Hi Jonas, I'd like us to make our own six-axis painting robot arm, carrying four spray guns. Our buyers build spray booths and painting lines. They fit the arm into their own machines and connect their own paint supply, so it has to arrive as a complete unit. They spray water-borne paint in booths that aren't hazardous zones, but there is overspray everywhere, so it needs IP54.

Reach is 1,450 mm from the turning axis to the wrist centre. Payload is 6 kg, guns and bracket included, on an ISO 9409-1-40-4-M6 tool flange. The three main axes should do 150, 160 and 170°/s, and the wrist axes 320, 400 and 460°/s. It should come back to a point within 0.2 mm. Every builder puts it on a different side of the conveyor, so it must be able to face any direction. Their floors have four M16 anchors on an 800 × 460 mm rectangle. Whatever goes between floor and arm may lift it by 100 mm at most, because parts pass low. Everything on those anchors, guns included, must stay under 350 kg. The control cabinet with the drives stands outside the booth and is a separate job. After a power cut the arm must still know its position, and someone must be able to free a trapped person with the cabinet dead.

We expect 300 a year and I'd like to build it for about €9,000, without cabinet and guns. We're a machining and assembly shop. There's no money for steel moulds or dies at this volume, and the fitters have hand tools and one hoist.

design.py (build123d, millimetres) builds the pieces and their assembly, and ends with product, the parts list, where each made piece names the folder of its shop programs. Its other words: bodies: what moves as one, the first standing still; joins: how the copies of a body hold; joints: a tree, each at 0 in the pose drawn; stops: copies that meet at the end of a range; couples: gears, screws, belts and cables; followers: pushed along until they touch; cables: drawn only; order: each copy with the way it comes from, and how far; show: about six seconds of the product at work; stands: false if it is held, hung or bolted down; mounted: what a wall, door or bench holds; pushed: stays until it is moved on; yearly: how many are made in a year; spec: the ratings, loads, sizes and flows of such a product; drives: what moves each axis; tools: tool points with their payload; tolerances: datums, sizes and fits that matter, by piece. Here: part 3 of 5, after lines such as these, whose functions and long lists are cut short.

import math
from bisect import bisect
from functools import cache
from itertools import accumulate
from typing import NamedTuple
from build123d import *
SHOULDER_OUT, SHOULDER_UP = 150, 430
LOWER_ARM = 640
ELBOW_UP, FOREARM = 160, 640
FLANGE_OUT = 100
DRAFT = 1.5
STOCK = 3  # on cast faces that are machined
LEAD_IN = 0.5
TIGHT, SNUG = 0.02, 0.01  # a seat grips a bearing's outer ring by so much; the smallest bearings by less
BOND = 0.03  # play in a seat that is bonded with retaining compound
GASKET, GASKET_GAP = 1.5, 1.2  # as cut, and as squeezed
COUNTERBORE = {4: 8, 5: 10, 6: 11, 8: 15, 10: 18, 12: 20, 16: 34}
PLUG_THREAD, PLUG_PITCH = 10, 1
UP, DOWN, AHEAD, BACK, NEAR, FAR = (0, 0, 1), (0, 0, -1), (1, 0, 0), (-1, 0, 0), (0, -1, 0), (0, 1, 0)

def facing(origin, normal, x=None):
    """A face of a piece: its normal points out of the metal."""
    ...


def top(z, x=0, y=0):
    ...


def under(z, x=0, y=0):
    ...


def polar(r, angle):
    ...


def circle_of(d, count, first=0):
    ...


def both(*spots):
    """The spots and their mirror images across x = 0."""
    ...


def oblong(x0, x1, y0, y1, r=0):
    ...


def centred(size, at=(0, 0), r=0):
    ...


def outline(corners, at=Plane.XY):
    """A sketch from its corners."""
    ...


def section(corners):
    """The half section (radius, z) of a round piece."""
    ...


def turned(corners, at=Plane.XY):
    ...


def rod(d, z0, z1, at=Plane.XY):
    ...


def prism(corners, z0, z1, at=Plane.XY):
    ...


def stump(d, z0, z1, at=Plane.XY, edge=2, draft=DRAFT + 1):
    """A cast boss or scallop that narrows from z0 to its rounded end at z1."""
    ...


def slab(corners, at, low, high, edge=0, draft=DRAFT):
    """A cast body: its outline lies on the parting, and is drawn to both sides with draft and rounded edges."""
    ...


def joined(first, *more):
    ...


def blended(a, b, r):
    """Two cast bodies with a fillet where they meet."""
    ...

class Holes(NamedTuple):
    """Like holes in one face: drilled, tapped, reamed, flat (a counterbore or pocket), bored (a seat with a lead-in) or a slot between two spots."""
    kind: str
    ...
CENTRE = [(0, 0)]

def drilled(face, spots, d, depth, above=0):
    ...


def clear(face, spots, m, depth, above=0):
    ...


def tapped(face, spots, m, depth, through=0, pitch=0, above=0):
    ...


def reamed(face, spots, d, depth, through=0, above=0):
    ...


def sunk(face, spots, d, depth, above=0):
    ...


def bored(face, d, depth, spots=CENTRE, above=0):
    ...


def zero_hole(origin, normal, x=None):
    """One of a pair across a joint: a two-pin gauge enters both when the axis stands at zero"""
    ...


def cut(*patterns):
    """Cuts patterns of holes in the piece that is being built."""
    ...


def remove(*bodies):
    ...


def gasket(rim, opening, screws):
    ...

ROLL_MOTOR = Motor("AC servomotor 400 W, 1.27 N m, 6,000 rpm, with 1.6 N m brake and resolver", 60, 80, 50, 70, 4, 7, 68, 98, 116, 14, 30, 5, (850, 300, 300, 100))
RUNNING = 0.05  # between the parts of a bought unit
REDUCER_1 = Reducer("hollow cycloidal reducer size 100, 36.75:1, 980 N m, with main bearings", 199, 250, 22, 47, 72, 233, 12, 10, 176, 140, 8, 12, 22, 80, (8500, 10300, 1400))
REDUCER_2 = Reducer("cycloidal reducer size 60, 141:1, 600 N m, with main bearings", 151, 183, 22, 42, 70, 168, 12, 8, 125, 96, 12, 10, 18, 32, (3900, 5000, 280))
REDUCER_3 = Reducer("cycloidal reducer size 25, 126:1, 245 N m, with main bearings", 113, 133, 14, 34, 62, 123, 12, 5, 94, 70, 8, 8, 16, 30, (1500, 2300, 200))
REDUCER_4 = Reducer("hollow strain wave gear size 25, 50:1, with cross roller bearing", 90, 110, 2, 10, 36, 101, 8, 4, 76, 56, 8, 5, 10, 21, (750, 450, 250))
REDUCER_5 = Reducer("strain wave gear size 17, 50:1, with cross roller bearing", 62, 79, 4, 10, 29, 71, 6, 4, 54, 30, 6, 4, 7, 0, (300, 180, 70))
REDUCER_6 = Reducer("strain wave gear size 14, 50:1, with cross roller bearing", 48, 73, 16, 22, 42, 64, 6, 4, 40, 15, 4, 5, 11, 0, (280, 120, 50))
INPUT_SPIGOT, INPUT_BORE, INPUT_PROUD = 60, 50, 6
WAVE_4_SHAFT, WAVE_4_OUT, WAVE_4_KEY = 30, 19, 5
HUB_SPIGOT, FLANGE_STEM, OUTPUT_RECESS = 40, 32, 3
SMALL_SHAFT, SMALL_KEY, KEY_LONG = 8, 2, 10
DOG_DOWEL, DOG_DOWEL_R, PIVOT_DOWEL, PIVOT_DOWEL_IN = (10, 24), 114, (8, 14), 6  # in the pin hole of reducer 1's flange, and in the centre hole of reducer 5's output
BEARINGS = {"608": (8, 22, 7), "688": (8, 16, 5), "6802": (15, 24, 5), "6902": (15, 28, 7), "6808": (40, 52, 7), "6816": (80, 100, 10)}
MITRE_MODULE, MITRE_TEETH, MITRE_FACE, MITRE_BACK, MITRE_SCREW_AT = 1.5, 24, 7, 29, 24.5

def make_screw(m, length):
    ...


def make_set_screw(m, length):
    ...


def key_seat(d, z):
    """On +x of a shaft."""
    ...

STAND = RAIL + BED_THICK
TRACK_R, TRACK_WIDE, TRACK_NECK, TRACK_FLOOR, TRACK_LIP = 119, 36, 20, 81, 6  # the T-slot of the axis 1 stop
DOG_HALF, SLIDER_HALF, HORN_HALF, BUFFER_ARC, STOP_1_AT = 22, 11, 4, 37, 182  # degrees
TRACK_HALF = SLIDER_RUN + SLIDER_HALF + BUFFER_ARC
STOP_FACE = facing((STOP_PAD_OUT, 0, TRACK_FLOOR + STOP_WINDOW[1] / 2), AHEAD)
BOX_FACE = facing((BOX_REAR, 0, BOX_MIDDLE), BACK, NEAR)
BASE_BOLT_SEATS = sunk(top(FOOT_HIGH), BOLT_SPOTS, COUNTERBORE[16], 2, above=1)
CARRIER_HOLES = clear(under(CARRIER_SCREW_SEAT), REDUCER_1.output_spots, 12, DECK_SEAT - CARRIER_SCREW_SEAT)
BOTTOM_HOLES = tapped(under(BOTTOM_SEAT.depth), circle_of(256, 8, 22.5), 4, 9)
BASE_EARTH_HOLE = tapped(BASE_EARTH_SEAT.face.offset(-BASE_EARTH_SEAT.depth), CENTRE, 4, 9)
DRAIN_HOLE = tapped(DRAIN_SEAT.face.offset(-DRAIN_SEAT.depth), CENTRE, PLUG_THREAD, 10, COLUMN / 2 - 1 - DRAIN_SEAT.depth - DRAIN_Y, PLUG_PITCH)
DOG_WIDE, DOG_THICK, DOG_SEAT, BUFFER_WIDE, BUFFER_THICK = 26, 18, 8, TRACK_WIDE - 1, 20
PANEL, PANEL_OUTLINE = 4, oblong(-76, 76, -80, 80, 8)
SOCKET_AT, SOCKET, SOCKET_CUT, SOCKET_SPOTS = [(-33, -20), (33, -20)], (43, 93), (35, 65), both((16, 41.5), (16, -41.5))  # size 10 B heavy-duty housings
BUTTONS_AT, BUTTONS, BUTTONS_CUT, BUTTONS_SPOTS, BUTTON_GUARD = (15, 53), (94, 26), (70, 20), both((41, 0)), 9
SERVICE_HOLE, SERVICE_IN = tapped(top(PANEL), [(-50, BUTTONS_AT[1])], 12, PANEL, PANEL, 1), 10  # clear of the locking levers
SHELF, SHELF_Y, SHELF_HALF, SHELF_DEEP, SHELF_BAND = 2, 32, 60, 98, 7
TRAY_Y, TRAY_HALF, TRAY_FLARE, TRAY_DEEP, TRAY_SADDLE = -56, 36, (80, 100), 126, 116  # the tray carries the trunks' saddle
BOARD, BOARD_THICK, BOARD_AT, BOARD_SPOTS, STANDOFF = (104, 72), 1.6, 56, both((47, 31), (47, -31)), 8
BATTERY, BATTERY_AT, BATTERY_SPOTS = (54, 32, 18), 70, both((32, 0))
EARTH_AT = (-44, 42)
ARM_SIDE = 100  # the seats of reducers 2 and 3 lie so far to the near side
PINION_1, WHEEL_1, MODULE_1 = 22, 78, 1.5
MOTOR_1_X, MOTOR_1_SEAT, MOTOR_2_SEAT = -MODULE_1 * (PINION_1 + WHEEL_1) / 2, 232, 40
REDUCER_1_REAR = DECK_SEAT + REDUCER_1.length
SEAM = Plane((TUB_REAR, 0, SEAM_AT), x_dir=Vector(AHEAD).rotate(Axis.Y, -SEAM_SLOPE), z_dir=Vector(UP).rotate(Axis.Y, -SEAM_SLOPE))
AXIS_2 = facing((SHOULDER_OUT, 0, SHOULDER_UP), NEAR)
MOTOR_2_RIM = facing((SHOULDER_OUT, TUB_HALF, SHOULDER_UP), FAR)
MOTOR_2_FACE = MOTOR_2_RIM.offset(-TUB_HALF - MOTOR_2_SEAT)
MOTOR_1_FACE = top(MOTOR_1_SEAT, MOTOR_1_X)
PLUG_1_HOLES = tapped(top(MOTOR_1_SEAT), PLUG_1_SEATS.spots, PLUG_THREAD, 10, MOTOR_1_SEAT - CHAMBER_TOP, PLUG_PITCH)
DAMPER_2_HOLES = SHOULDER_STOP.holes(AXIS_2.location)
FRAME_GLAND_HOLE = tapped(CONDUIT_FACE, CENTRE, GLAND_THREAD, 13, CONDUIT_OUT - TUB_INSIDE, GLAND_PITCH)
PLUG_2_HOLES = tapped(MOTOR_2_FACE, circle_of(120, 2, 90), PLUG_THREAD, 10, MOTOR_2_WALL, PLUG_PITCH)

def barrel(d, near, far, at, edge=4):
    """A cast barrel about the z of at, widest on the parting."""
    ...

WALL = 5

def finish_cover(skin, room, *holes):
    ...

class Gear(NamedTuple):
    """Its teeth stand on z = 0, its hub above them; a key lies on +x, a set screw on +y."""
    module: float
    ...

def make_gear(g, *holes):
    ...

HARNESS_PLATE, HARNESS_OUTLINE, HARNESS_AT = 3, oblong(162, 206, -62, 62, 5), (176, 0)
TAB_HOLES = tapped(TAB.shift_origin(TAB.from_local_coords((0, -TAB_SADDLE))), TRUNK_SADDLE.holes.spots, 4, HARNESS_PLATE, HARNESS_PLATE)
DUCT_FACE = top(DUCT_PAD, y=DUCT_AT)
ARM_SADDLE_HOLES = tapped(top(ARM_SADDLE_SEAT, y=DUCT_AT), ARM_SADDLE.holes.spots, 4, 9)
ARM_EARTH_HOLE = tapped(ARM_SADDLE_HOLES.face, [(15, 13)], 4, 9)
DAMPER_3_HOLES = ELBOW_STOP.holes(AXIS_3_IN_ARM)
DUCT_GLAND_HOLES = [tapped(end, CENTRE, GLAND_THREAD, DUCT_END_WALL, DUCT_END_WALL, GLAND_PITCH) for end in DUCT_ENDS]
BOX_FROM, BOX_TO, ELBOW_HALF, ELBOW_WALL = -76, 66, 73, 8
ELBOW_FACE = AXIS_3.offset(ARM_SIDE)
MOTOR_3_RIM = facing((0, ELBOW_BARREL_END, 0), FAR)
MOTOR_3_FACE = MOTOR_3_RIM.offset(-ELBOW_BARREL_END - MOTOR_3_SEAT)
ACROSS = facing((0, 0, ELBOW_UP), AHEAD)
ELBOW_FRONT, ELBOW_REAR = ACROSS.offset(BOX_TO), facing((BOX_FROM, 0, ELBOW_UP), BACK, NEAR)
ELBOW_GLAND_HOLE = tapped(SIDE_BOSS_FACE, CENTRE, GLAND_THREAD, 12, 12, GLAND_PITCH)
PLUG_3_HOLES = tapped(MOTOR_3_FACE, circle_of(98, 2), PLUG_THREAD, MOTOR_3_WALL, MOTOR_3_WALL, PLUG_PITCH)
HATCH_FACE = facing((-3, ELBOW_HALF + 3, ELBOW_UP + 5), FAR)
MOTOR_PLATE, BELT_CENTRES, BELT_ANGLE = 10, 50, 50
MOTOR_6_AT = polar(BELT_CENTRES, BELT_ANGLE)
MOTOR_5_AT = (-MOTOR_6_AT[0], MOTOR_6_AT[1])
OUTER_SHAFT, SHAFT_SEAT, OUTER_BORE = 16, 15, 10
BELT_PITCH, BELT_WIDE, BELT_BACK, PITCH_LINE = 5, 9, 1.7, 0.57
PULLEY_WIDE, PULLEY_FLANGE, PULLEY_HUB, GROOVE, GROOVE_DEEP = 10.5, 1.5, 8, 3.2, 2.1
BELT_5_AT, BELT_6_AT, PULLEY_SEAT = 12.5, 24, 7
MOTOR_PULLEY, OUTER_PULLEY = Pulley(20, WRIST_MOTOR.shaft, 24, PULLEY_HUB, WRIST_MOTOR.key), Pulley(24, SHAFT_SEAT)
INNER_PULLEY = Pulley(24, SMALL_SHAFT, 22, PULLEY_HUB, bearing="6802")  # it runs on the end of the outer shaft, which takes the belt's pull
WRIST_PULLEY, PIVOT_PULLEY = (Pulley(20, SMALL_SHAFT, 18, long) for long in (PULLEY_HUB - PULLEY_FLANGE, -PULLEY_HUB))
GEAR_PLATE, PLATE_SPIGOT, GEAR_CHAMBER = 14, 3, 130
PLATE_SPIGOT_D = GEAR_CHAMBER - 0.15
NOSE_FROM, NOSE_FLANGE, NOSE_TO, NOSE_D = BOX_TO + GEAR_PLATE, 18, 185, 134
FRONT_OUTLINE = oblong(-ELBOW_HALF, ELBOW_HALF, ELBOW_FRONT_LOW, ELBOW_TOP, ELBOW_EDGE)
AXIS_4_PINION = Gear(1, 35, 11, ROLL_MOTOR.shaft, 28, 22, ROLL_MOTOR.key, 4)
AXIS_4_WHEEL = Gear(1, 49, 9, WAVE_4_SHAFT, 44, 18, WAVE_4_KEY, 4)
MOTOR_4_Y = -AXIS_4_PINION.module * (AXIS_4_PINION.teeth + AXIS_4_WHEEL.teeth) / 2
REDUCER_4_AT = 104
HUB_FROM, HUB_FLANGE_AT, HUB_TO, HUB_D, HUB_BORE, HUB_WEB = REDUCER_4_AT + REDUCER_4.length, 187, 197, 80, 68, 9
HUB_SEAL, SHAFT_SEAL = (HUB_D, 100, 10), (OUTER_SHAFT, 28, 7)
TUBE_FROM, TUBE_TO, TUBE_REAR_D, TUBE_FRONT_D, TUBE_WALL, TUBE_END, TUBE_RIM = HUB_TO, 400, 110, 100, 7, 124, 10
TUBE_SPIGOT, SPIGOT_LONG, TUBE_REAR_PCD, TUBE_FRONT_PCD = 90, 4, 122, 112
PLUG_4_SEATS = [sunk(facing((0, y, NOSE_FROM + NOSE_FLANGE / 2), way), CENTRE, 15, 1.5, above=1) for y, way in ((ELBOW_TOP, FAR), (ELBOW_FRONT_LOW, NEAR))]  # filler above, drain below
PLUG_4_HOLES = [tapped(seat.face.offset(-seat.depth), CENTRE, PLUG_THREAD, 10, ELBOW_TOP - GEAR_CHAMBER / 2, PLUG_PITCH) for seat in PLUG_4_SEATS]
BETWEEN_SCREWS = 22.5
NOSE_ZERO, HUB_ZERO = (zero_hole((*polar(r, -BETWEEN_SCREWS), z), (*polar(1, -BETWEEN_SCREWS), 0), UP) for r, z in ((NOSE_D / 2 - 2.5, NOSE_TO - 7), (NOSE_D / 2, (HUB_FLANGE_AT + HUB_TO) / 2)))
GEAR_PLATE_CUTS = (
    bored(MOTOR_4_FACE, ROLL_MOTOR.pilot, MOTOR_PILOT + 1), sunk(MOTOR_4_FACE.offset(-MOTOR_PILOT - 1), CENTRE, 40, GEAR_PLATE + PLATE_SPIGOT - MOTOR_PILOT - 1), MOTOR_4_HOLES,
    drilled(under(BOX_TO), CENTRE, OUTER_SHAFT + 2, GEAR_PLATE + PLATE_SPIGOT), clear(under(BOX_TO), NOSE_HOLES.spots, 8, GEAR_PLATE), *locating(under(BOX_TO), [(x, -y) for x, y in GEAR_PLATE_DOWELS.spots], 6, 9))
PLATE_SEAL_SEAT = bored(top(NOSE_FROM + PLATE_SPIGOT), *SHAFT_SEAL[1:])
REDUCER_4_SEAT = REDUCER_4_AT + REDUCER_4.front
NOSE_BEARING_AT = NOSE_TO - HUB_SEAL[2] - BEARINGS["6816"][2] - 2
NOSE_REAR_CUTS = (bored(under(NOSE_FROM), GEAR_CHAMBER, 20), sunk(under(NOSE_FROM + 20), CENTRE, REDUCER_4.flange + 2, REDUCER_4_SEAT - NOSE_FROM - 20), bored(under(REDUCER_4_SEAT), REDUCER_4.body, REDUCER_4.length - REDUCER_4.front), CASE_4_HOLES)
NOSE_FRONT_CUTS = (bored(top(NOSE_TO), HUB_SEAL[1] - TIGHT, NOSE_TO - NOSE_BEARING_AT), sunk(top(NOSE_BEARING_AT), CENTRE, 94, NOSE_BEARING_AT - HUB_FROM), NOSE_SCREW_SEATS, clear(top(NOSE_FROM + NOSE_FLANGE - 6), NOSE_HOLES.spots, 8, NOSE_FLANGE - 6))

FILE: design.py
def make_gear_plate():
    with BuildPart() as plate:
        extrude(outline(FRONT_OUTLINE, top(BOX_TO)), GEAR_PLATE)
        revolve(section([(0, NOSE_FROM), (PLATE_SPIGOT_D / 2, NOSE_FROM), (PLATE_SPIGOT_D / 2, NOSE_FROM + PLATE_SPIGOT, -LEAD_IN), (0, NOSE_FROM + PLATE_SPIGOT)]), Axis.Z)
        cut(*GEAR_PLATE_CUTS, PLATE_SEAL_SEAT)
    return plate.part


@cache
def nose_skin():
    flange = slab(FRONT_OUTLINE, top(NOSE_FROM - STOCK), 0, NOSE_FLANGE + STOCK, 2.5, 1)
    return joined(flange, turned([(0, NOSE_FROM), (71, NOSE_FROM), (71, NOSE_FROM + NOSE_FLANGE + 8, 60), (NOSE_D / 2 - 2, 150, 120), (NOSE_D / 2 - 3, NOSE_TO + STOCK, 2), (0, NOSE_TO + STOCK)]))


@cache
def nose_room():
    return turned([(0, NOSE_FROM - STOCK), (GEAR_CHAMBER / 2 - STOCK, NOSE_FROM - STOCK), (GEAR_CHAMBER / 2 - STOCK - 1, NOSE_FROM + 17, 2), (REDUCER_4.flange / 2 - 2, NOSE_FROM + 17, 2), (REDUCER_4.flange / 2 - 3, REDUCER_4_SEAT - STOCK, 2), (REDUCER_4.body / 2 - STOCK, REDUCER_4_SEAT - STOCK, 2), (REDUCER_4.body / 2 - STOCK, NOSE_TO + STOCK), (0, NOSE_TO + STOCK)])


def make_nose():
    with BuildPart() as nose:
        add(nose_skin())
        remove(nose_room())
        split(bisect_by=top(NOSE_FROM), keep=Keep.TOP)
        split(bisect_by=top(NOSE_TO), keep=Keep.BOTTOM)
        cut(*NOSE_REAR_CUTS, *NOSE_FRONT_CUTS, *PLUG_4_SEATS, *PLUG_4_HOLES, NOSE_ZERO)
    return nose.part


def make_axis_4_pinion():
    return make_gear(AXIS_4_PINION)


def make_axis_4_wheel():
    return make_gear(AXIS_4_WHEEL)


HUB_OUTSIDE = [(HUB_SPIGOT / 2 - 0.01, HUB_FROM - 2.5, -LEAD_IN), (HUB_SPIGOT / 2 - 0.01, HUB_FROM), (HUB_D / 2, HUB_FROM, -1), (HUB_D / 2, HUB_FLANGE_AT), (NOSE_D / 2, HUB_FLANGE_AT, -LEAD_IN), (NOSE_D / 2, HUB_TO, -LEAD_IN), (TUBE_SPIGOT / 2 + 4.99, HUB_TO), (TUBE_SPIGOT / 2 + 4.99, HUB_TO + SPIGOT_LONG, -LEAD_IN)]
HUB_SEAL_AT = HUB_FROM + HUB_WEB - SHAFT_SEAL[2]  # a seal on the outer shaft keeps the grease of axis 4 out of the forearm
HUB_INSIDE = [(12, HUB_FROM - 2.5), (12, HUB_SEAL_AT), (SHAFT_SEAL[1] / 2, HUB_SEAL_AT), (SHAFT_SEAL[1] / 2, HUB_FROM + HUB_WEB, -LEAD_IN), (HUB_BORE / 2, HUB_FROM + HUB_WEB), (HUB_BORE / 2, HUB_TO + SPIGOT_LONG, -LEAD_IN)]
HUB_SCREW_HOLES = clear(top(HUB_FROM + HUB_WEB), REDUCER_4.output_spots, 5, HUB_WEB)
TUBE_REAR_HOLES = tapped(top(HUB_TO), circle_of(TUBE_REAR_PCD, 8), 5, HUB_TO - HUB_FLANGE_AT, HUB_TO - HUB_FLANGE_AT)
WRIST_SCREW_SPOTS = both(*(polar(TUBE_FRONT_PCD / 2, side * (90 - BETWEEN_SCREWS)) for side in (1, -1)))  # a driver reaches them over and under the fork
TUBE_REAR_PILOT = bored(under(TUBE_FROM), TUBE_SPIGOT + 10, SPIGOT_LONG + 1)
TUBE_REAR_CLEAR = clear(top(TUBE_FROM + TUBE_RIM), TUBE_REAR_HOLES.spots, 5, TUBE_RIM)
TUBE_FRONT_HOLES = tapped(top(TUBE_TO), WRIST_SCREW_SPOTS, 6, TUBE_RIM, TUBE_RIM)
DRIVER_WAYS = sunk(top(TUBE_TO), TUBE_REAR_HOLES.spots, 10, TUBE_RIM + 0.5)  # notches in the front flange, in line with the rear flange's screws
HUB_DOWEL = reamed(top(HUB_TO), [polar(TUBE_REAR_PCD / 2 - 2, BETWEEN_SCREWS)], 4, 6)._replace(chip_room=0)
FRONT_DOWEL_SPOT = polar(TUBE_FRONT_PCD / 2, BETWEEN_SCREWS)
TUBE_DOWEL_HOLES = [drilled(face, [(x, y * face.z_dir.Z)], 4.2, TUBE_RIM) for face, (x, y) in ((under(TUBE_FROM), HUB_DOWEL.spots[0]), (top(TUBE_TO), FRONT_DOWEL_SPOT))]
TUBE_OUTSIDE = [(NOSE_D / 2, TUBE_FROM, -LEAD_IN), (NOSE_D / 2, TUBE_FROM + TUBE_RIM), (TUBE_REAR_D / 2, TUBE_FROM + TUBE_RIM), (TUBE_FRONT_D / 2, TUBE_TO - TUBE_RIM), (TUBE_END / 2, TUBE_TO - TUBE_RIM), (TUBE_END / 2, TUBE_TO, -LEAD_IN), (TUBE_SPIGOT / 2 - 0.01, TUBE_TO), (TUBE_SPIGOT / 2 - 0.01, TUBE_TO + SPIGOT_LONG, -LEAD_IN)]
TUBE_INSIDE = [(TUBE_REAR_D / 2 - TUBE_WALL - 1, TUBE_FROM), (TUBE_FRONT_D / 2 - TUBE_WALL, TUBE_TO - 30), (TUBE_SPIGOT / 2 - 5, TUBE_TO - 14), (TUBE_SPIGOT / 2 - 5, TUBE_TO + SPIGOT_LONG)]


def make_forearm_hub():
    with BuildPart() as hub:
        revolve(section(HUB_OUTSIDE + HUB_INSIDE[::-1]), Axis.Z)
        cut(HUB_SCREW_HOLES, TUBE_REAR_HOLES, HUB_DOWEL, HUB_ZERO)
    return hub.part


def make_forearm_tube():
    with BuildPart() as tube:
        revolve(section(TUBE_OUTSIDE + TUBE_INSIDE[::-1]), Axis.Z)
        cut(TUBE_REAR_PILOT, TUBE_REAR_CLEAR, TUBE_FRONT_HOLES, DRIVER_WAYS, *TUBE_DOWEL_HOLES)
    return tube.part


# ---------------------------------------------------------------- wrist housing: the origin is the wrist centre
WRIST_REAR, CHEEK_IN, CHEEK_OUT, FORK_ROOT = TUBE_TO - FOREARM, 40, 50, -66
WRIST_R, WRIST_WAIST, COVER_REAR = 52, 43, -212
SPUR = Gear(1, 55, 8, SMALL_SHAFT, 18, 15, SMALL_KEY, 3)
STEP = SPUR.module * SPUR.teeth
STATION_5, STATION_6, TRAIN_AT = -3 * STEP, -109.5, 61
ROLLER_AT, ROLLER_D, ROLLER_BORE, ROLLER_SPAN, ROLLER_THROW, ROLLER_SEAT = (-58, 22), 24, 16, (12, 22.5), 2, 17  # an eccentric roller takes up the wrist belt's 1 mm of slack
BUSH_D, BUSH_FLANGE, BUSH_RIM, INPUT_FLANGE, INPUT_RIM = 40, 58, 4, 64, 6
BUSH_SPOTS, INPUT_SPOTS = circle_of(49, 4, 45), circle_of(53, 4, 45)
INNER_END = -78


def cheek_outline(inset=0):
    r, w, rear = WRIST_R - inset, WRIST_WAIST - inset, COVER_REAR + inset
    return [(r, -r, r), (r, r, r), (-30, r, 150), (-95, w, 150), (rear, w, 37 - inset), (rear, -w, 37 - inset), (-95, -w, 150), (-30, -r, 150)]


NEAR_CHEEK, FAR_CHEEK = facing((0, -CHEEK_OUT, 0), NEAR), facing((0, CHEEK_OUT, 0), FAR)
WRIST_FACE, ROOT_FACE = facing((WRIST_REAR, 0, 0), BACK), facing((FORK_ROOT, 0, 0), AHEAD)
CHEEK = CHEEK_OUT - CHEEK_IN
SIDE_SPOTS = [*circle_of(93, 8, 45)[::6], *((x, side * y) for x, y in ((-42, 44), (-137, 37)) for side in (1, -1)), (COVER_REAR + 6, 0)]
SIDE_HOLES = [tapped(face, SIDE_SPOTS, 4, 8, CHEEK + 2) for face in (NEAR_CHEEK, FAR_CHEEK)]
BUSH_FACES = [FAR_CHEEK.shift_origin((STATION_5, CHEEK_OUT, 0)), NEAR_CHEEK.shift_origin((STATION_6, -CHEEK_OUT, 0)), NEAR_CHEEK]
BUSH_HOLES = [tapped(face, BUSH_SPOTS, 4, CHEEK, CHEEK + 2) for face in BUSH_FACES]
CASE_5_HOLES = tapped(FAR_CHEEK, REDUCER_5.spots, 4, CHEEK + 2, CHEEK + 2)
PIN_HOLES = reamed(FAR_CHEEK, [(-2 * STEP, 0), (-STEP, 0)], SMALL_SHAFT, CHEEK + 2, CHEEK + 2)
OIL_WAYS = drilled(FAR_CHEEK, [(-2.5 * STEP, 22), (-2.5 * STEP, -22)], 8, CHEEK + 2)
ROLLER_HOLE = tapped(NEAR_CHEEK, [(ROLLER_AT[0] + ROLLER_THROW, ROLLER_AT[1])], 5, CHEEK + 2, CHEEK + 2)
NEAR_CHEEK_CUTS = (*(bored(face, BUSH_D, CHEEK + 2) for face in BUSH_FACES[1:]), *BUSH_HOLES[1:], SIDE_HOLES[0], ROLLER_HOLE)
FAR_CHEEK_CUTS = (bored(BUSH_FACES[0], BUSH_D, CHEEK + 2), bored(FAR_CHEEK, REDUCER_5.body, CHEEK + 2), BUSH_HOLES[0], CASE_5_HOLES, PIN_HOLES, OIL_WAYS, SIDE_HOLES[1])
INPUT_SEAT = WRIST_FACE.offset(-SPIGOT_LONG - 1)
CHAMBER_FROM, CHAMBER_TO = STATION_5 - 23, STATION_6 + 24
WRIST_FLANGE, WRIST_NICHE, WRIST_NICHE_DEEP = 16, 16, 16
WRIST_SCREW_HOLES = clear(WRIST_FACE, WRIST_SCREW_SPOTS, 6, WRIST_FLANGE)
WRIST_SCREW_SEATS = [Holes("slot", facing((WRIST_REAR + WRIST_FLANGE + WRIST_NICHE / 2, 0, way[2] * TUBE_END / 2), way), [(0, -CHEEK_OUT), (0, CHEEK_OUT)], WRIST_NICHE, WRIST_NICHE_DEEP) for way in (UP, DOWN)]
WRIST_DOWEL = reamed(WRIST_FACE, [(FRONT_DOWEL_SPOT[0], -FRONT_DOWEL_SPOT[1])], 4, 6)
FORK_ZERO = zero_hole((WRIST_R, CHEEK / 2 - CHEEK_OUT, 0), AHEAD)
INPUT_HOLES = tapped(INPUT_SEAT, INPUT_SPOTS, 4, 12)
PILOT_BEARING_SEAT = reamed(facing((CHAMBER_TO, 0, 0), BACK), CENTRE, BEARINGS["688"][1] - SNUG, INNER_END - CHAMBER_TO)
PILOT_BEARING_LEAD = sunk(PILOT_BEARING_SEAT.face, CENTRE, BEARINGS["688"][1] + 0.2, 2)  # starts the bearing, which a mandrel presses in before the shafts come
WRIST_REAR_CUTS = (bored(WRIST_FACE, TUBE_SPIGOT, SPIGOT_LONG + 1), bored(INPUT_SEAT, BUSH_D, CHAMBER_FROM - INPUT_SEAT.origin.X), WRIST_SCREW_HOLES, INPUT_HOLES, PILOT_BEARING_SEAT, PILOT_BEARING_LEAD, WRIST_DOWEL)
PAD, PAD_THICK, PAD_SEAT = (60, 56), 10, 63
PAD_SPACER = (4.2, 6, PAD_THICK)  # the screws clamp through these, not through the rubber
PAD_HOLES = tapped(ROOT_FACE, both((20, 0)), 4, 11)
PAD_CLEAR = drilled(top(PAD_THICK), PAD_HOLES.spots, PAD_SPACER[1], PAD_THICK)


@cache
def wrist_skin():
    sides = prism(cheek_outline(), -CHEEK_OUT - 6, CHEEK_OUT + 6, Plane.XZ)
    sides = sides & slab(oblong(COVER_REAR - 10, WRIST_R + 10, -CHEEK_OUT - STOCK - 1, CHEEK_OUT + STOCK + 1), Plane.XY, -WRIST_R - 2, WRIST_R + 2, draft=1)
    neck = turned([(0, WRIST_REAR - 6), (TUBE_END / 2, WRIST_REAR - 2), (TUBE_END / 2, WRIST_REAR + 17, 4), (49, WRIST_REAR + 25, 12), (48, -150, 300), (WRIST_WAIST - 3, -85), (0, -85)], Plane.YZ)
    slot = Solid.make_loft([outline(oblong(FORK_ROOT + lean, 80, -CHEEK_IN + 1 - abs(z) / 50, CHEEK_IN - 1 + abs(z) / 50, 4), top(z)).outer_wire() for z, lean in ((-56, 1), (0, 2), (56, 1))], ruled=True)
    return blended(sides.solid(), neck, 3).cut(slot).solid()


@cache
def wrist_room():
    chamber = prism(oblong(-CHEEK_IN + 1, CHEEK_IN - 1, -31, 31, 8), CHAMBER_FROM, CHAMBER_TO, Plane.YZ)
    return joined(chamber, rod(BUSH_D - 2 * STOCK, WRIST_REAR - 6, STATION_5, Plane.YZ), *(rod(BUSH_D - 2 * STOCK, -20, STOCK + 2, face) for face in BUSH_FACES[:2]))


def make_wrist_housing():
    with BuildPart() as housing:
        add(wrist_skin())
        remove(wrist_room())
        remove(rod(TUBE_END + 10, 0, 10, WRIST_FACE), *(prism(oblong(COVER_REAR - 2, 60, -60, 60), 0, 10, face) for face in (NEAR_CHEEK, FAR_CHEEK)))
        remove(prism(centred((PAD_SEAT, 120)), 0, 6, ROOT_FACE))
        cut(*NEAR_CHEEK_CUTS, *FAR_CHEEK_CUTS, *WRIST_REAR_CUTS, *WRIST_SCREW_SEATS, PAD_HOLES, FORK_ZERO)
    return housing.part


SIDE_HIGH, SIDE_BOSS, SIDE_BOSS_HIGH, SIDE_SEAT, SIDE_RIM = 30, 56, 35, 12, 11
SIDE_WAYS = (45, -45, 90, -90, 90, -90, 180)
SIDE_NICHES = [Holes("slot", top(SIDE_HIGH, x, y), [polar(8, way), (0, 0)], COUNTERBORE[4], SIDE_HIGH - SIDE_SEAT) for (x, y), way in zip(SIDE_SPOTS, SIDE_WAYS)]
SIDE_SCREW_HOLES = *SIDE_NICHES, clear(top(SIDE_SEAT), SIDE_SPOTS, 4, SIDE_SEAT)
SIDE_PLUG_SEAT = sunk(top(SIDE_HIGH + 4), [(-137.5, 0)], 16, 1.5, above=1)
SIDE_PLUG_HOLE = tapped(top(SIDE_HIGH + 2.5), SIDE_PLUG_SEAT.spots, PLUG_THREAD, WALL + 2.5, WALL + 2.5, PLUG_PITCH)


@cache
def wrist_cover_skin():
    tray = slab(cheek_outline(), top(-STOCK), 0, SIDE_HIGH + STOCK, 12, 2)
    return joined(blended(tray, stump(SIDE_BOSS + 8, SIDE_HIGH - 4, SIDE_BOSS_HIGH, edge=4, draft=35), 6), stump(26, SIDE_HIGH - 2, SIDE_HIGH + 4, top(0, *SIDE_PLUG_SEAT.spots[0]), 1, 20))


@cache
def wrist_cover_room():
    room = joined(slab(cheek_outline(SIDE_RIM - 0.5), top(-STOCK), 0, SIDE_HIGH + STOCK - WALL, 3), stump(46, SIDE_HIGH - 8, SIDE_BOSS_HIGH - WALL, draft=20))
    room = room.cut(*(stump(COUNTERBORE[4] + 2 * WALL, SIDE_HIGH, -2 * STOCK, top(0, x, y), draft=DRAFT) for x, y in SIDE_SPOTS)).solid()
    return joined(room, stump(REDUCER_5.flange + 3.5, -STOCK, 7, edge=1, draft=DRAFT))


def make_wrist_cover():
    return finish_cover(wrist_cover_skin(), wrist_cover_room(), *SIDE_SCREW_HOLES, SIDE_PLUG_SEAT, SIDE_PLUG_HOLE)


def make_wrist_gasket():
    return gasket(outline(cheek_outline(-0.5)), outline(cheek_outline(SIDE_RIM)), SIDE_HOLES[0])


def make_wrist_damper():
    with BuildPart() as pad:
        extrude(outline(centred(PAD, r=4)), PAD_THICK)
        cut(PAD_CLEAR)
    return pad.part


# ---------------------------------------------------------------- shafts, bushes and gears in the wrist
BUSH_NOSE = MITRE_BACK - CHEEK_OUT
GEAR_BUSH_OUTSIDE = [(BUSH_D / 2 - 0.01, BUSH_NOSE, -LEAD_IN), (BUSH_D / 2 - 0.01, 0), (BUSH_FLANGE / 2, 0, -0.3), (BUSH_FLANGE / 2, BUSH_RIM, -0.3)]
GEAR_SEAT, INPUT_BEARING_SEAT = (BEARINGS["608"][1] - SNUG) / 2, (BEARINGS["6902"][1] - TIGHT) / 2
CROSS_SEAL, CROSS_SEAL_AT, BUSH_RING, BUSH_GROOVE = (SMALL_SHAFT, 18, 5), BUSH_NOSE + 8, (37.6, 1.5), (-6, -4)
GEAR_BUSH_INSIDE = [(GEAR_SEAT, BUSH_NOSE, -LEAD_IN), (GEAR_SEAT, BUSH_NOSE + 7), (CROSS_SEAL[1] / 2, BUSH_NOSE + 7, -LEAD_IN), *((r, CROSS_SEAL_AT + CROSS_SEAL[2]) for r in (CROSS_SEAL[1] / 2, 8)),
                    (8, BUSH_RIM - 7), (GEAR_SEAT, BUSH_RIM - 7), (GEAR_SEAT, BUSH_RIM, -LEAD_IN)]
PIVOT_SEAL, PIVOT_SKIRT, PIVOT_SKIRT_BORE = (*BEARINGS["6808"][:2], 5), 5.5, 26  # the pivot's bush is steel, with a hard land for the seal's lip and a skirt for the bearing behind it
PIVOT_BUSH_OUTSIDE = [(BUSH_D / 2, BUSH_NOSE - PIVOT_SKIRT, -1), (BUSH_D / 2, 0), *GEAR_BUSH_OUTSIDE[2:]]
PIVOT_BUSH_INSIDE = [(PIVOT_SKIRT_BORE / 2, BUSH_NOSE - PIVOT_SKIRT, -LEAD_IN), (PIVOT_SKIRT_BORE / 2, BUSH_NOSE), *GEAR_BUSH_INSIDE]
GEAR_BUSH_HOLES = clear(top(BUSH_RIM), BUSH_SPOTS, 4, BUSH_RIM)
INPUT_NOSE = INPUT_SEAT.origin.X - STATION_5 + MITRE_BACK
INPUT_BEARING_AT = INPUT_RIM - 15
INPUT_BUSH_OUTSIDE = [(BUSH_D / 2 - 0.01, INPUT_NOSE, -LEAD_IN), (BUSH_D / 2 - 0.01, 0), (INPUT_FLANGE / 2, 0, -0.3), (INPUT_FLANGE / 2, INPUT_RIM, -0.3)]
INPUT_BUSH_INSIDE = [(INPUT_BEARING_SEAT, INPUT_NOSE, -LEAD_IN), (INPUT_BEARING_SEAT, INPUT_NOSE + 7), (12, INPUT_NOSE + 7), (12, INPUT_BEARING_AT), (INPUT_BEARING_SEAT, INPUT_BEARING_AT), (INPUT_BEARING_SEAT, INPUT_RIM, -LEAD_IN)]
INPUT_BUSH_HOLES = clear(top(INPUT_RIM), INPUT_SPOTS, 4, INPUT_RIM)
CROSS_FROM, CROSS_TO = 15, TRAIN_AT + SPUR.wide
MITRE_KEY_AT = 22
CROSS_KEYS = [key_seat(SMALL_SHAFT, z) for z in (MITRE_KEY_AT, CROSS_TO - 6.5)]
OUTER_FROM, OUTER_TO = BOX_FROM - BELT_6_AT - PULLEY_SEAT, FOREARM + STATION_5 - 15

OUTER_STEPS = (BOX_FROM + 2, FOREARM + INPUT_SEAT.origin.X - INPUT_BEARING_AT - 7)
OUTER_KEYS = [key_seat(SHAFT_SEAT, z) for z in (BOX_FROM - BELT_5_AT - 4.5, FOREARM + STATION_5 - MITRE_KEY_AT)]
SEAL_CONE = 2  # all three seals go onto the outer shaft over it
INNER_FROM, INNER_TO = BOX_FROM - BELT_6_AT - 20, FOREARM + INNER_END
INNER_KEYS = [key_seat(SMALL_SHAFT, z) for z in (INNER_FROM + 6.5, FOREARM + STATION_6 - MITRE_KEY_AT)]
GUIDE_SEAT, GUIDE_LONG, GUIDE_COLLAR, GUIDE_RIM = 10.5, 12, 14, 1.5  # both guides run in grease, which fills the gap between the shafts
GUIDE_HOLE = bored(top(OUTER_TO), GUIDE_SEAT, GUIDE_LONG + 1)
MITRE_SPACER = (8.2, 12, FOREARM + STATION_6 - MITRE_BACK - OUTER_TO - GUIDE_RIM)  # sets the inner mitre gear's distance and takes its thrust
GUIDE_D, STEADY_D = GUIDE_SEAT - 0.06, OUTER_BORE - 0.3  # the middle guide only keeps the shaft from whirling
END_GUIDE_OUTSIDE = [(GUIDE_D / 2, -GUIDE_LONG, -LEAD_IN), (GUIDE_D / 2, 0), (GUIDE_COLLAR / 2, 0), (GUIDE_COLLAR / 2, GUIDE_RIM)]
MIDDLE_GUIDE_OUTSIDE = [(STEADY_D / 2, -GUIDE_LONG, -LEAD_IN), (STEADY_D / 2, 0, -LEAD_IN)]
GUIDE_BORE = SMALL_SHAFT + BOND
IDLER, IDLER_LIP = Gear(SPUR.module, SPUR.teeth, SPUR.wide, 19), 1
IDLER_SEAT = bored(top(IDLER.wide), BEARINGS["608"][1] + BOND, IDLER.wide - IDLER_LIP)
PIN_SHOULDER = TRAIN_AT + IDLER_LIP - CHEEK_OUT
CLIP_GROOVE, CLIP = 6, (12, 0.7)
IDLER_PIN_OUTSIDE = [(4 - BOND / 2, 1 - CHEEK, -LEAD_IN), (4 - BOND / 2, 0), (6, 0), (6, PIN_SHOULDER), (4, PIN_SHOULDER), (4, PIN_SHOULDER + 9.2, -0.3)]
PIN_GROOVE = (PIN_SHOULDER + 7, PIN_SHOULDER + 7.75)


def make_bush(outside, inside, *holes):
    with BuildPart() as bush:
        revolve(section(outside + inside[::-1]), Axis.Z)
        cut(*holes)
    return bush.part


def make_cheek_bush(outside, inside):
    with BuildPart() as bush:
        revolve(section(outside + inside[::-1]), Axis.Z)
        revolve(section(oblong(BUSH_RING[0] / 2, BUSH_D / 2, *BUSH_GROOVE)), Axis.Z, mode=Mode.SUBTRACT)
        cut(GEAR_BUSH_HOLES)
    return bush.part


def make_gear_bush():
    return make_cheek_bush(GEAR_BUSH_OUTSIDE, GEAR_BUSH_INSIDE)


def make_pivot_bush():
    return make_cheek_bush(PIVOT_BUSH_OUTSIDE, PIVOT_BUSH_INSIDE)


def make_input_bush():
    return make_bush(INPUT_BUSH_OUTSIDE, INPUT_BUSH_INSIDE, INPUT_BUSH_HOLES)


def plain_bore(bore, outside, chamfer=0.3):
    return [(bore / 2, outside[0][1], -chamfer), (bore / 2, outside[-1][1], -chamfer)]


def make_end_guide():
    return make_bush(END_GUIDE_OUTSIDE, plain_bore(GUIDE_BORE, END_GUIDE_OUTSIDE))


def make_middle_guide():
    return make_bush(MIDDLE_GUIDE_OUTSIDE, plain_bore(GUIDE_BORE, MIDDLE_GUIDE_OUTSIDE))


def make_shaft(outside, bore, *seats):
    with BuildPart() as shaft:
        revolve(section(outside + [(bore / 2, outside[-1][1]), (bore / 2, outside[0][1])]), Axis.Z)
        cut(*seats)
    return shaft.part


CROSS_OUTSIDE = [(SMALL_SHAFT / 2, CROSS_FROM, -LEAD_IN), (SMALL_SHAFT / 2, CROSS_TO, -LEAD_IN)]
INNER_OUTSIDE = [(SMALL_SHAFT / 2, INNER_FROM, -LEAD_IN), (SMALL_SHAFT / 2, INNER_TO, -LEAD_IN)]
OUTER_OUTSIDE = [(SHAFT_SEAT / 2, OUTER_FROM, -LEAD_IN), (SHAFT_SEAT / 2, OUTER_STEPS[0]), (OUTER_SHAFT / 2, OUTER_STEPS[0] + SEAL_CONE), (OUTER_SHAFT / 2, OUTER_STEPS[1]), (SHAFT_SEAT / 2, OUTER_STEPS[1]), (SHAFT_SEAT / 2, OUTER_TO, -LEAD_IN)]


def make_cross_shaft():
    return make_shaft(CROSS_OUTSIDE, 0, *CROSS_KEYS)


def make_inner_shaft():
    return make_shaft(INNER_OUTSIDE, 0, *INNER_KEYS)


def make_outer_shaft():
    return make_shaft(OUTER_OUTSIDE, OUTER_BORE, *OUTER_KEYS, GUIDE_HOLE)


def make_spur_gear():
    return make_gear(SPUR)


def make_idler_gear():
    return make_gear(IDLER, IDLER_SEAT)


def make_idler_pin():
    with BuildPart() as pin:
        revolve(section(IDLER_PIN_OUTSIDE + [(0, IDLER_PIN_OUTSIDE[-1][1]), (0, IDLER_PIN_OUTSIDE[0][1])]), Axis.Z)
        revolve(section(oblong(CLIP_GROOVE / 2, 5, *PIN_GROOVE)), Axis.Z, mode=Mode.SUBTRACT)
    return pin.part


def roller_race(grow):
    (low, high), r = ROLLER_SPAN, ROLLER_BORE / 2 + grow
    return [(r, low - 0.5), (r, low + 3 - grow), (r + 1, low + 3 - grow), (r + 1, high - 3 + grow), (r, high - 3 + grow), (r, high)]


def make_tensioner_hub():
    with BuildPart() as hub:
        with BuildSketch():
            RegularPolygon(8.5, 6, major_radius=False)
        extrude(amount=ROLLER_SPAN[0] - 0.5)
        revolve(section([(0, ROLLER_SPAN[0] - 0.5), *roller_race(0), (0, ROLLER_SPAN[1])]), Axis.Z)
        cut(sunk(top(ROLLER_SPAN[1], ROLLER_THROW), CENTRE, 9, ROLLER_SPAN[1] - ROLLER_SEAT), clear(top(ROLLER_SEAT, ROLLER_THROW), CENTRE, 5, ROLLER_SEAT))
    return hub.part


def make_tensioner_roller():
    with BuildPart() as roller:
        revolve(section(oblong(ROLLER_BORE / 2, ROLLER_D / 2, *ROLLER_SPAN)), Axis.Z)
        revolve(section([(0, ROLLER_SPAN[0] - 0.5), *roller_race(RUNNING), (0, ROLLER_SPAN[1])]), Axis.Z, mode=Mode.SUBTRACT)
    return roller.part


def make_clip():
    with BuildPart() as clip:
        with BuildSketch():
            Circle(CLIP[0] / 2)
            Circle(CLIP_GROOVE / 2, mode=Mode.SUBTRACT)
            with Locations((CLIP[0] / 2, 0)):
                Rectangle(CLIP[0], 0.85 * CLIP_GROOVE, mode=Mode.SUBTRACT)
        extrude(amount=CLIP[1])
    return clip.part


# ---------------------------------------------------------------- tilting body and flange: z runs out along axis 6
BODY_D, BODY_HALF, SNOUT, SNOUT_TO = 84, 36, 74, 46
BODY_WEB = 6
REDUCER_6_AT = SNOUT_TO - REDUCER_6.rear
REDUCER_5_AT = CHEEK_OUT + REDUCER_5.front
BODY_NEAR, BODY_FAR, SNOUT_FACE = facing((0, -BODY_HALF, 0), NEAR), facing((0, BODY_HALF, 0), FAR), top(SNOUT_TO)
OUTPUT_5_AT = REDUCER_5_AT - REDUCER_5.length
PIVOT_SEAT = PIVOT_SEAL[2] + 0.5 + BEARINGS["6808"][2]  # the seal lies outside the bearing, flush with the body
BODY_CENTRE_HOLE = reamed(facing((0, OUTPUT_5_AT - BODY_WEB, 0), NEAR), CENTRE, PIVOT_DOWEL[0], BODY_WEB, BODY_WEB)  # in line with the bearing: its dowel centres the body on reducer 5
BODY_NEAR_CUTS = (bored(BODY_NEAR, BEARINGS["6808"][1] - TIGHT, PIVOT_SEAT), sunk(BODY_NEAR.offset(-PIVOT_SEAT), CENTRE, 48, BODY_HALF - PIVOT_SEAT + OUTPUT_5_AT - BODY_WEB), BODY_CENTRE_HOLE)
BODY_SCREW_HOLES = clear(facing((0, OUTPUT_5_AT, 0), FAR), REDUCER_5.output_spots, 4, BODY_WEB)
BODY_FAR_CUTS = (sunk(BODY_FAR, CENTRE, REDUCER_5.output + 1, BODY_HALF - OUTPUT_5_AT), BODY_SCREW_HOLES)
CASE_6_HOLES = tapped(SNOUT_FACE, REDUCER_6.spots, 4, 8)
SNOUT_CUTS = (bored(SNOUT_FACE, REDUCER_6.body, REDUCER_6.rear + 0.5), sunk(top(REDUCER_6_AT - 0.5), CENTRE, 42, REDUCER_6_AT - 10), CASE_6_HOLES)
BODY_PLUG_SEAT = sunk(under(-BODY_D / 2), CENTRE, 16, 2, above=1)
BODY_PLUG_HOLE = tapped(BODY_PLUG_SEAT.face.offset(-BODY_PLUG_SEAT.depth), CENTRE, PLUG_THREAD, 10, 18, PLUG_PITCH)
CAP_FROM, CAP_RIM, CAP_TO, CAP_D = REDUCER_6_AT + REDUCER_6.front, 8, 87, 56
FLANGE_SEAL = (FLANGE_STEM, 45, 7)
CAP_OUTSIDE = [(SNOUT / 2, CAP_FROM, -LEAD_IN), (SNOUT / 2, CAP_FROM + CAP_RIM, -1), (CAP_D / 2, CAP_FROM + CAP_RIM), (CAP_D / 2, CAP_TO, -2)]
CAP_INSIDE = [(REDUCER_6.body / 2, CAP_FROM, -LEAD_IN), (REDUCER_6.body / 2, 74), (20, 74), (20, CAP_TO - FLANGE_SEAL[2]), (FLANGE_SEAL[1] / 2, CAP_TO - FLANGE_SEAL[2]), (FLANGE_SEAL[1] / 2, CAP_TO, -LEAD_IN)]
CAP_HOLES = clear(top(CAP_FROM + CAP_RIM), REDUCER_6.spots, 4, CAP_RIM)
FLANGE_D, FLANGE_THICK, FLANGE_RECESS, RECESS_DEEP, FLANGE_PCD = 50, 12, 25, 6, 40  # ISO 9409-1-40-4-M6
FLANGE_FROM, FLANGE_SCREW_SEAT = REDUCER_6_AT + REDUCER_6.length - OUTPUT_RECESS, FLANGE_OUT - RECESS_DEEP - 6
FLANGE_OUTSIDE = [(FLANGE_STEM / 2 - 0.01, FLANGE_FROM, -1), (FLANGE_STEM / 2 - 0.01, FLANGE_OUT - FLANGE_THICK), (FLANGE_D / 2, FLANGE_OUT - FLANGE_THICK, -LEAD_IN), (FLANGE_D / 2, FLANGE_OUT, -LEAD_IN)]
TOOL_HOLES = tapped(top(FLANGE_OUT), circle_of(FLANGE_PCD, 4, 45), 6, FLANGE_THICK, FLANGE_THICK)
TOOL_PIN_HOLE = reamed(top(FLANGE_OUT), [(FLANGE_PCD / 2, 0)], 6, 7)
FLANGE_CUTS = (bored(top(FLANGE_OUT), FLANGE_RECESS, RECESS_DEEP), sunk(top(FLANGE_OUT - RECESS_DEEP), REDUCER_6.output_spots, 9, 6), clear(top(FLANGE_SCREW_SEAT), REDUCER_6.output_spots, 5, FLANGE_SCREW_SEAT - FLANGE_FROM), TOOL_HOLES, TOOL_PIN_HOLE)
BODY_ZERO, CAP_ZERO, FLANGE_ZERO = (zero_hole(at, BACK) for at in ((0.5 - BODY_D / 2, 8 - BODY_HALF, 0), (-CAP_D / 2, 0, CAP_TO - 10), (-FLANGE_D / 2, 0, FLANGE_OUT - FLANGE_THICK / 2)))


@cache
def tilting_body_skin():
    return joined(barrel(BODY_D - 2, BODY_HALF + 2, BODY_HALF + 2, Plane.XZ, 3), turned([(0, 0), (SNOUT / 2 - 2, 0), (SNOUT / 2 - 0.5, SNOUT_TO + 1.5, 1), (0, SNOUT_TO + 4)]))


@cache
def tilting_body_room():
    return joined(stump(44, 3, 4 - BODY_HALF - OUTPUT_5_AT + BODY_WEB, BODY_NEAR, 3, 1), rod(37, 0, SNOUT_TO + 4))


def make_tilting_body():
    with BuildPart() as body:
        add(tilting_body_skin())
        remove(tilting_body_room())
        remove(*(rod(BODY_D + 30, 0, 10, face) for face in (BODY_NEAR, BODY_FAR, SNOUT_FACE)))
        cut(*BODY_NEAR_CUTS, *BODY_FAR_CUTS, *SNOUT_CUTS, BODY_PLUG_SEAT, BODY_PLUG_HOLE, BODY_ZERO)
    return body.part


def make_wrist_nose():
    return make_bush(CAP_OUTSIDE, CAP_INSIDE, CAP_HOLES, CAP_ZERO)


def make_tool_flange():
    return make_bush(FLANGE_OUTSIDE, [(0, FLANGE_FROM), (0, FLANGE_OUT)], *FLANGE_CUTS, FLANGE_ZERO)


# ---------------------------------------------------------------- gun bracket and guns: z runs out from the flange
POST_PLATE, POST_RIM, POST_D, POST_LONG, BAR_AT = 63, 8, 28, 172, 148
BAR_D, BAR_HALF, GUN_Y, GUN_X = 16, 102, (-78, -36, 36, 78), 26
POST_OUTSIDE = [(FLANGE_RECESS / 2 - 0.02, -4, -LEAD_IN), (FLANGE_RECESS / 2 - 0.02, 0), (POST_PLATE / 2, 0, -LEAD_IN), (POST_PLATE / 2, POST_RIM, -LEAD_IN), (POST_D / 2, POST_RIM), (POST_D / 2, POST_LONG, -1.5)]
POST_EARTH_SPOT = [(-23, 0)]
POST_HOLES = clear(under(0), TOOL_HOLES.spots, 6, POST_RIM), reamed(under(0), TOOL_PIN_HOLE.spots, 6, POST_RIM, POST_RIM), tapped(under(0), POST_EARTH_SPOT, 4, POST_RIM, POST_RIM)
BAR_HOLE = reamed(facing((0, POST_D / 2, BAR_AT), FAR), CENTRE, BAR_D, POST_D, POST_D)
BAR_SCREW_HOLE = tapped(top(POST_LONG), CENTRE, 8, POST_LONG - BAR_AT - BAR_D / 2 + 2, POST_LONG - BAR_AT - BAR_D / 2 + 2)
BAR_OUTSIDE = [(BAR_D / 2 - 0.015, -BAR_HALF, -1), (BAR_D / 2 - 0.015, BAR_HALF, -1)]
GUN_BODY, GUN_TIP, GUN_NIPPLES = (-16, 42, 30), 80, ((-8, 7), (4, 0), (-8, -7))  # paint, trigger air, atomising and fan air
GUN_SCREW_HOLE = tapped(facing((GUN_BODY[0], 0, 0), BACK), CENTRE, 6, 9, 9)


def make_gun_post():
    return make_bush(POST_OUTSIDE, [(0, -4), (0, POST_LONG)], *POST_HOLES, BAR_HOLE, BAR_SCREW_HOLE)


def make_gun_bar():
    return make_shaft(BAR_OUTSIDE, 0)


def make_spray_gun():
    """Its bar runs along y through the origin, and it sprays along +z."""
    rear, front, wide = GUN_BODY
    with BuildPart() as gun:
        extrude(outline([(rear, -16, 3), (front, -16, 3), (front, 34, 5), (12, 34, 5), (4, 14, 3), (rear, 14, 3)], Plane.XZ), wide / 2, both=True)
        with Locations((GUN_X, 0)):  # needle knob, piston housing, fluid body, retaining ring, air cap
            add(turned([(0, -50), (9, -50, -1), (9, -38), (6, -38), (6, -35), (13.5, -35, 2), (13.5, -16), (12, -16), (12, 34), (9.5, 46), (9.5, 62), (15, 62, -1), (15, 72, -1), (10, 72), (8, 75), (0, 75)]))
        with Locations((GUN_X + 8, 0, GUN_TIP - 4), (GUN_X - 8, 0, GUN_TIP - 4)):  # horns
            Box(4, 6, 8)
        with Locations(*((x, y, -22) for x, y in GUN_NIPPLES)):
            Cylinder(5, 12)
        remove(rod(BAR_D, -wide, wide, Plane.XZ))
        cut(GUN_SCREW_HOLE)
    return gun.part


# ---------------------------------------------------------------- where the links and units stand
FLIP, TURN_OVER = Rot(180, 0, 0), Rot(0, 180, 0)  # the first keeps a key on +x
GASKET_AT, COVER_AT = Pos(0, 0, (GASKET_GAP - GASKET) / 2), Pos(0, 0, GASKET_GAP)
FOOT = Pos(0, 0, STAND)
ARM = FOOT * AXIS_2.location
ELBOW = FOOT * Pos(SHOULDER_OUT, 0, SHOULDER_UP + LOWER_ARM)
REAR, ALONG = ELBOW * ELBOW_REAR.location, ELBOW * ACROSS.location
WRIST = ELBOW * Pos(FOREARM, 0, ELBOW_UP)
TILT = WRIST * TURN_OVER
TOOL = TILT * Pos(0, 0, FLANGE_OUT)
BOTTOM, BOX, RIM = FOOT * BOTTOM_HOLES.face.location, FOOT * BOX_FACE.location, FOOT * SEAM.location
RIM_2, RIM_3, DUCT, REAR_RIM = FOOT * MOTOR_2_RIM.location, ELBOW * MOTOR_3_RIM.location, ARM * DUCT_FACE.location, REAR * Pos(0, 0, MOTOR_PLATE)
CHEEKS = [WRIST * face.location for face in (NEAR_CHEEK, FAR_CHEEK)]
PANEL_FACE = BOX * COVER_AT * Pos(0, 0, PANEL)
SOCKETS, BUTTON_UNIT = [PANEL_FACE * COVER_AT * Pos(*at) for at in SOCKET_AT], PANEL_FACE * COVER_AT * Pos(*BUTTONS_AT)
SERVICE_SOCKET = PANEL_FACE * Pos(*SERVICE_HOLE.spots[0])
SHELF_AT, TRAY_AT = (BOX * COVER_AT * Pos(0, y) * Rot(-90, 0, 0) for y in (SHELF_Y, TRAY_Y))
BOARD_PLACE, BATTERY_PLACE, EARTH = SHELF_AT * Pos(0, BOARD_AT, STANDOFF), SHELF_AT * Pos(0, BATTERY_AT) * FLIP, SHELF_AT * Pos(*EARTH_AT) * FLIP
HATCH = ELBOW * HATCH_FACE.location
TRUNK_SADDLES, ARM_SADDLE_AT = [TRAY_AT * Pos(0, TRAY_SADDLE) * Rot(0, 0, 180), RIM * TAB_HOLES.face.location], ARM * ARM_SADDLE_HOLES.face.location * Rot(0, 0, 180)
BONDS = BASE_EARTH_HOLE.places(at=FOOT) + ARM_EARTH_HOLE.places(at=ARM) + [TOOL * Pos(*POST_EARTH_SPOT[0], POST_RIM)]
BLOCKS = [RIM * Pos(*HARNESS_AT), HATCH * FLIP]
DAMPERS = [at * h.face.location for at, holes in ((FOOT, DAMPER_2_HOLES), (ARM, DAMPER_3_HOLES)) for h in holes]
STOP_HATCH = FOOT * STOP_FACE.location
GLANDS = FRAME_GLAND_HOLE.places(at=FOOT) + [h.places(at=DUCT * COVER_AT)[0] for h in DUCT_GLAND_HOLES] + ELBOW_GLAND_HOLE.places(at=ELBOW)
# The chambers of axes 1 to 4 and the wrist's gears are filled with semi-fluid grease. Each gear bush has a lip seal and an O-ring, so the belt room under the near wrist cover stays dry.
OIL_PLUGS = [place for at, holes in ((FOOT, [PLUG_1_HOLES, PLUG_2_HOLES]), (ELBOW, [PLUG_3_HOLES]), (ALONG, PLUG_4_HOLES), *((at * COVER_AT, [SIDE_PLUG_HOLE]) for at in CHEEKS), (TILT, [BODY_PLUG_HOLE]), (FOOT, [DRAIN_HOLE]))
             for h in holes for place in h.places(at=at)]

GEAR_1 = FOOT * under(REDUCER_1_REAR).location
DOG, TRACK = GEAR_1 * Pos(0, 0, REDUCER_1.front) * Rot(0, 0, 180), FOOT * Pos(0, 0, TRACK_FLOOR)
BUFFERS = [at * Rot(0, 0, TRACK_HALF - BUFFER_ARC / 2) for at in (TRACK, TRACK * Pos(0, 0, BUFFER_THICK) * FLIP)]
GEAR_2 = ARM * Pos(0, 0, ARM_SIDE - REDUCER_2.rear)
GEAR_3 = ELBOW * ELBOW_FACE.offset(-REDUCER_3.rear).location
GEAR_4 = ALONG * Pos(0, 0, REDUCER_4_AT)
GEAR_5 = WRIST * facing((0, REDUCER_5_AT, 0), FAR).location * FLIP
GEAR_6 = TILT * Pos(0, 0, REDUCER_6_AT)
MOTOR_1 = FOOT * MOTOR_1_FACE.location * FLIP * Rot(0, 0, -90)
MOTOR_2 = FOOT * MOTOR_2_FACE.location * FLIP * Rot(0, 0, 90)
MOTOR_3 = ELBOW * MOTOR_3_FACE.location * FLIP
MOTOR_4 = ALONG * Pos(0, MOTOR_4_Y, BOX_TO) * Rot(0, 0, -90)
MOTOR_5, MOTOR_6 = (REAR * Pos(*at) * Rot(0, 0, 180) for at in (MOTOR_5_AT, MOTOR_6_AT))

WHEEL_1_AT = FOOT * Pos(0, 0, REDUCER_1_REAR + INPUT_PROUD)
PINION_1_AT = WHEEL_1_AT * Pos(MOTOR_1_X, 0, -1) * Rot(0, 0, 180 / PINION_1)
ROTOR_1 = FOOT * MOTOR_1_FACE.location * Rot(0, 0, 180 / PINION_1) * FLIP
WAVE_4 = GEAR_4 * Rot(0, 0, -90)
WHEEL_4_AT = WAVE_4 * Pos(0, 0, -WAVE_4_OUT)
PINION_4_AT = MOTOR_4 * Pos(0, 0, ROLL_MOTOR.shaft_out - 1) * FLIP
MOTOR_PULLEYS = [MOTOR_5 * Pos(0, 0, BELT_5_AT), MOTOR_6 * Pos(0, 0, BELT_6_AT + PULLEY_WIDE) * FLIP]
OUTER_PULLEY_AT, INNER_PULLEY_AT = REAR * Pos(0, 0, BELT_5_AT + PULLEY_WIDE) * FLIP, REAR * Pos(0, 0, BELT_6_AT)
BELTS = [REAR * Pos(0, 0, z + (PULLEY_WIDE - BELT_WIDE) / 2) * Rot(0, 0, angle) for z, angle in ((BELT_5_AT, 180 - BELT_ANGLE), (BELT_6_AT, BELT_ANGLE))]

MESH = 180 / MITRE_TEETH  # turns a gap toward the mate's tooth
INPUT_BUSH = WRIST * INPUT_SEAT.location
BUSHES = [WRIST * face.location for face in BUSH_FACES]
CROSS_SHAFTS = [at * Pos(0, 0, -CHEEK_OUT) * Rot(0, 0, MESH) for at in BUSHES]
OUTER_MITRE, INNER_MITRE = (WRIST * facing((x, 0, 0), BACK, NEAR).location for x in (STATION_5, STATION_6))
MITRES = [INNER_MITRE, *CROSS_SHAFTS, TILT]
WAVE_5 = GEAR_5 * Rot(0, 0, MESH)
SPURS = [CROSS_SHAFTS[0] * Pos(0, 0, CROSS_TO) * FLIP, WAVE_5 * Pos(0, 0, REDUCER_5_AT - TRAIN_AT) * FLIP]
WRIST_BELT_AT = CHEEK_OUT + BUSH_RIM + PULLEY_HUB
WRIST_PULLEYS = [CROSS_SHAFTS[1] * Pos(0, 0, WRIST_BELT_AT + PULLEY_WIDE) * FLIP, CROSS_SHAFTS[2] * Pos(0, 0, WRIST_BELT_AT)]
WRIST_BELT = BUSHES[1] * Pos(0, 0, WRIST_BELT_AT - CHEEK_OUT + (PULLEY_WIDE - BELT_WIDE) / 2)
TENSIONER = CHEEKS[0] * Pos(*ROLLER_AT)
SHAFTS = ALONG * Rot(0, 0, 180)
KEYS = [at * seat.face.offset(-seat.depth).location for at, seats in (*((at, CROSS_KEYS) for at in CROSS_SHAFTS), (SHAFTS, OUTER_KEYS + INNER_KEYS)) for seat in seats]
PULLEYS = list(zip((MOTOR_PULLEY, MOTOR_PULLEY, OUTER_PULLEY, INNER_PULLEY, WRIST_PULLEY, PIVOT_PULLEY), (*MOTOR_PULLEYS, OUTER_PULLEY_AT, INNER_PULLEY_AT, *WRIST_PULLEYS)))
PINS = PIN_HOLES.places(at=WRIST)
IDLERS = [at * Pos(0, 0, TRAIN_AT - CHEEK_OUT) * Rot(0, 0, way * MESH) for at, way in zip(PINS, (-1, 1))]
BEARINGS_608 = [at * Pos(0, 0, z) for at in BUSHES for z in (BUSH_NOSE, BUSH_RIM - BEARINGS["608"][2])] + [at * Pos(0, 0, PIN_SHOULDER) for at in PINS]
BEARINGS_6902 = [INPUT_BUSH * Pos(0, 0, z) for z in (INPUT_NOSE, INPUT_BEARING_AT)]
REAR_BEARINGS = [REAR * Pos(0, 0, z) for z in (MOTOR_PLATE - 6, BELT_6_AT + PULLEY_SEAT - BEARINGS["6802"][2])]
PILOT_BEARING = ALONG * Pos(0, 0, INNER_TO - BEARINGS["688"][2])
NOSE_BEARING, PIVOT_BEARING = ALONG * Pos(0, 0, NOSE_BEARING_AT), TILT * BODY_NEAR.offset(-PIVOT_SEAT).location
BAR = TOOL * Pos(0, 0, BAR_AT)
GUNS = [BAR * Pos(0, y) for y in GUN_Y]


def spread(at, spots, z=0):
    return [at * Pos(x, y, z) for x, y in spots]


def behind(motor, m):
    return spread(motor * FLIP, m.spots, m.flange)


def bearing_on(hole, at, shaft, length):
    """Where a set screw stands when its tip bears on a shaft's face at that radius."""
    return hole.places(shaft + length - math.hypot(hole.face.origin.X, hole.face.origin.Y), at)


class Screws(NamedTuple):
    m: int
    length: int
    places: list
    bodies: list  # one for all, or one each
    standard: str = "ISO4762"

    @property
    def shape(self):
        return (make_screw if self.standard == "ISO4762" else make_set_screw)(self.m, self.length)


WASHER_16, WASHER_5, WASHER_4 = (17, 30, 3), (5.3, 10, 1), (4.3, 9, 0.8)  # ISO 7089
SCREWS = {
    "Foot bolt": Screws(16, 45, BASE_BOLT_SEATS.places(WASHER_16[2] - BASE_BOLT_SEATS.depth, FOOT), ["base"]),
    "Carrier 1 screw": Screws(12, 45, CARRIER_HOLES.places(at=FOOT), ["base"]),
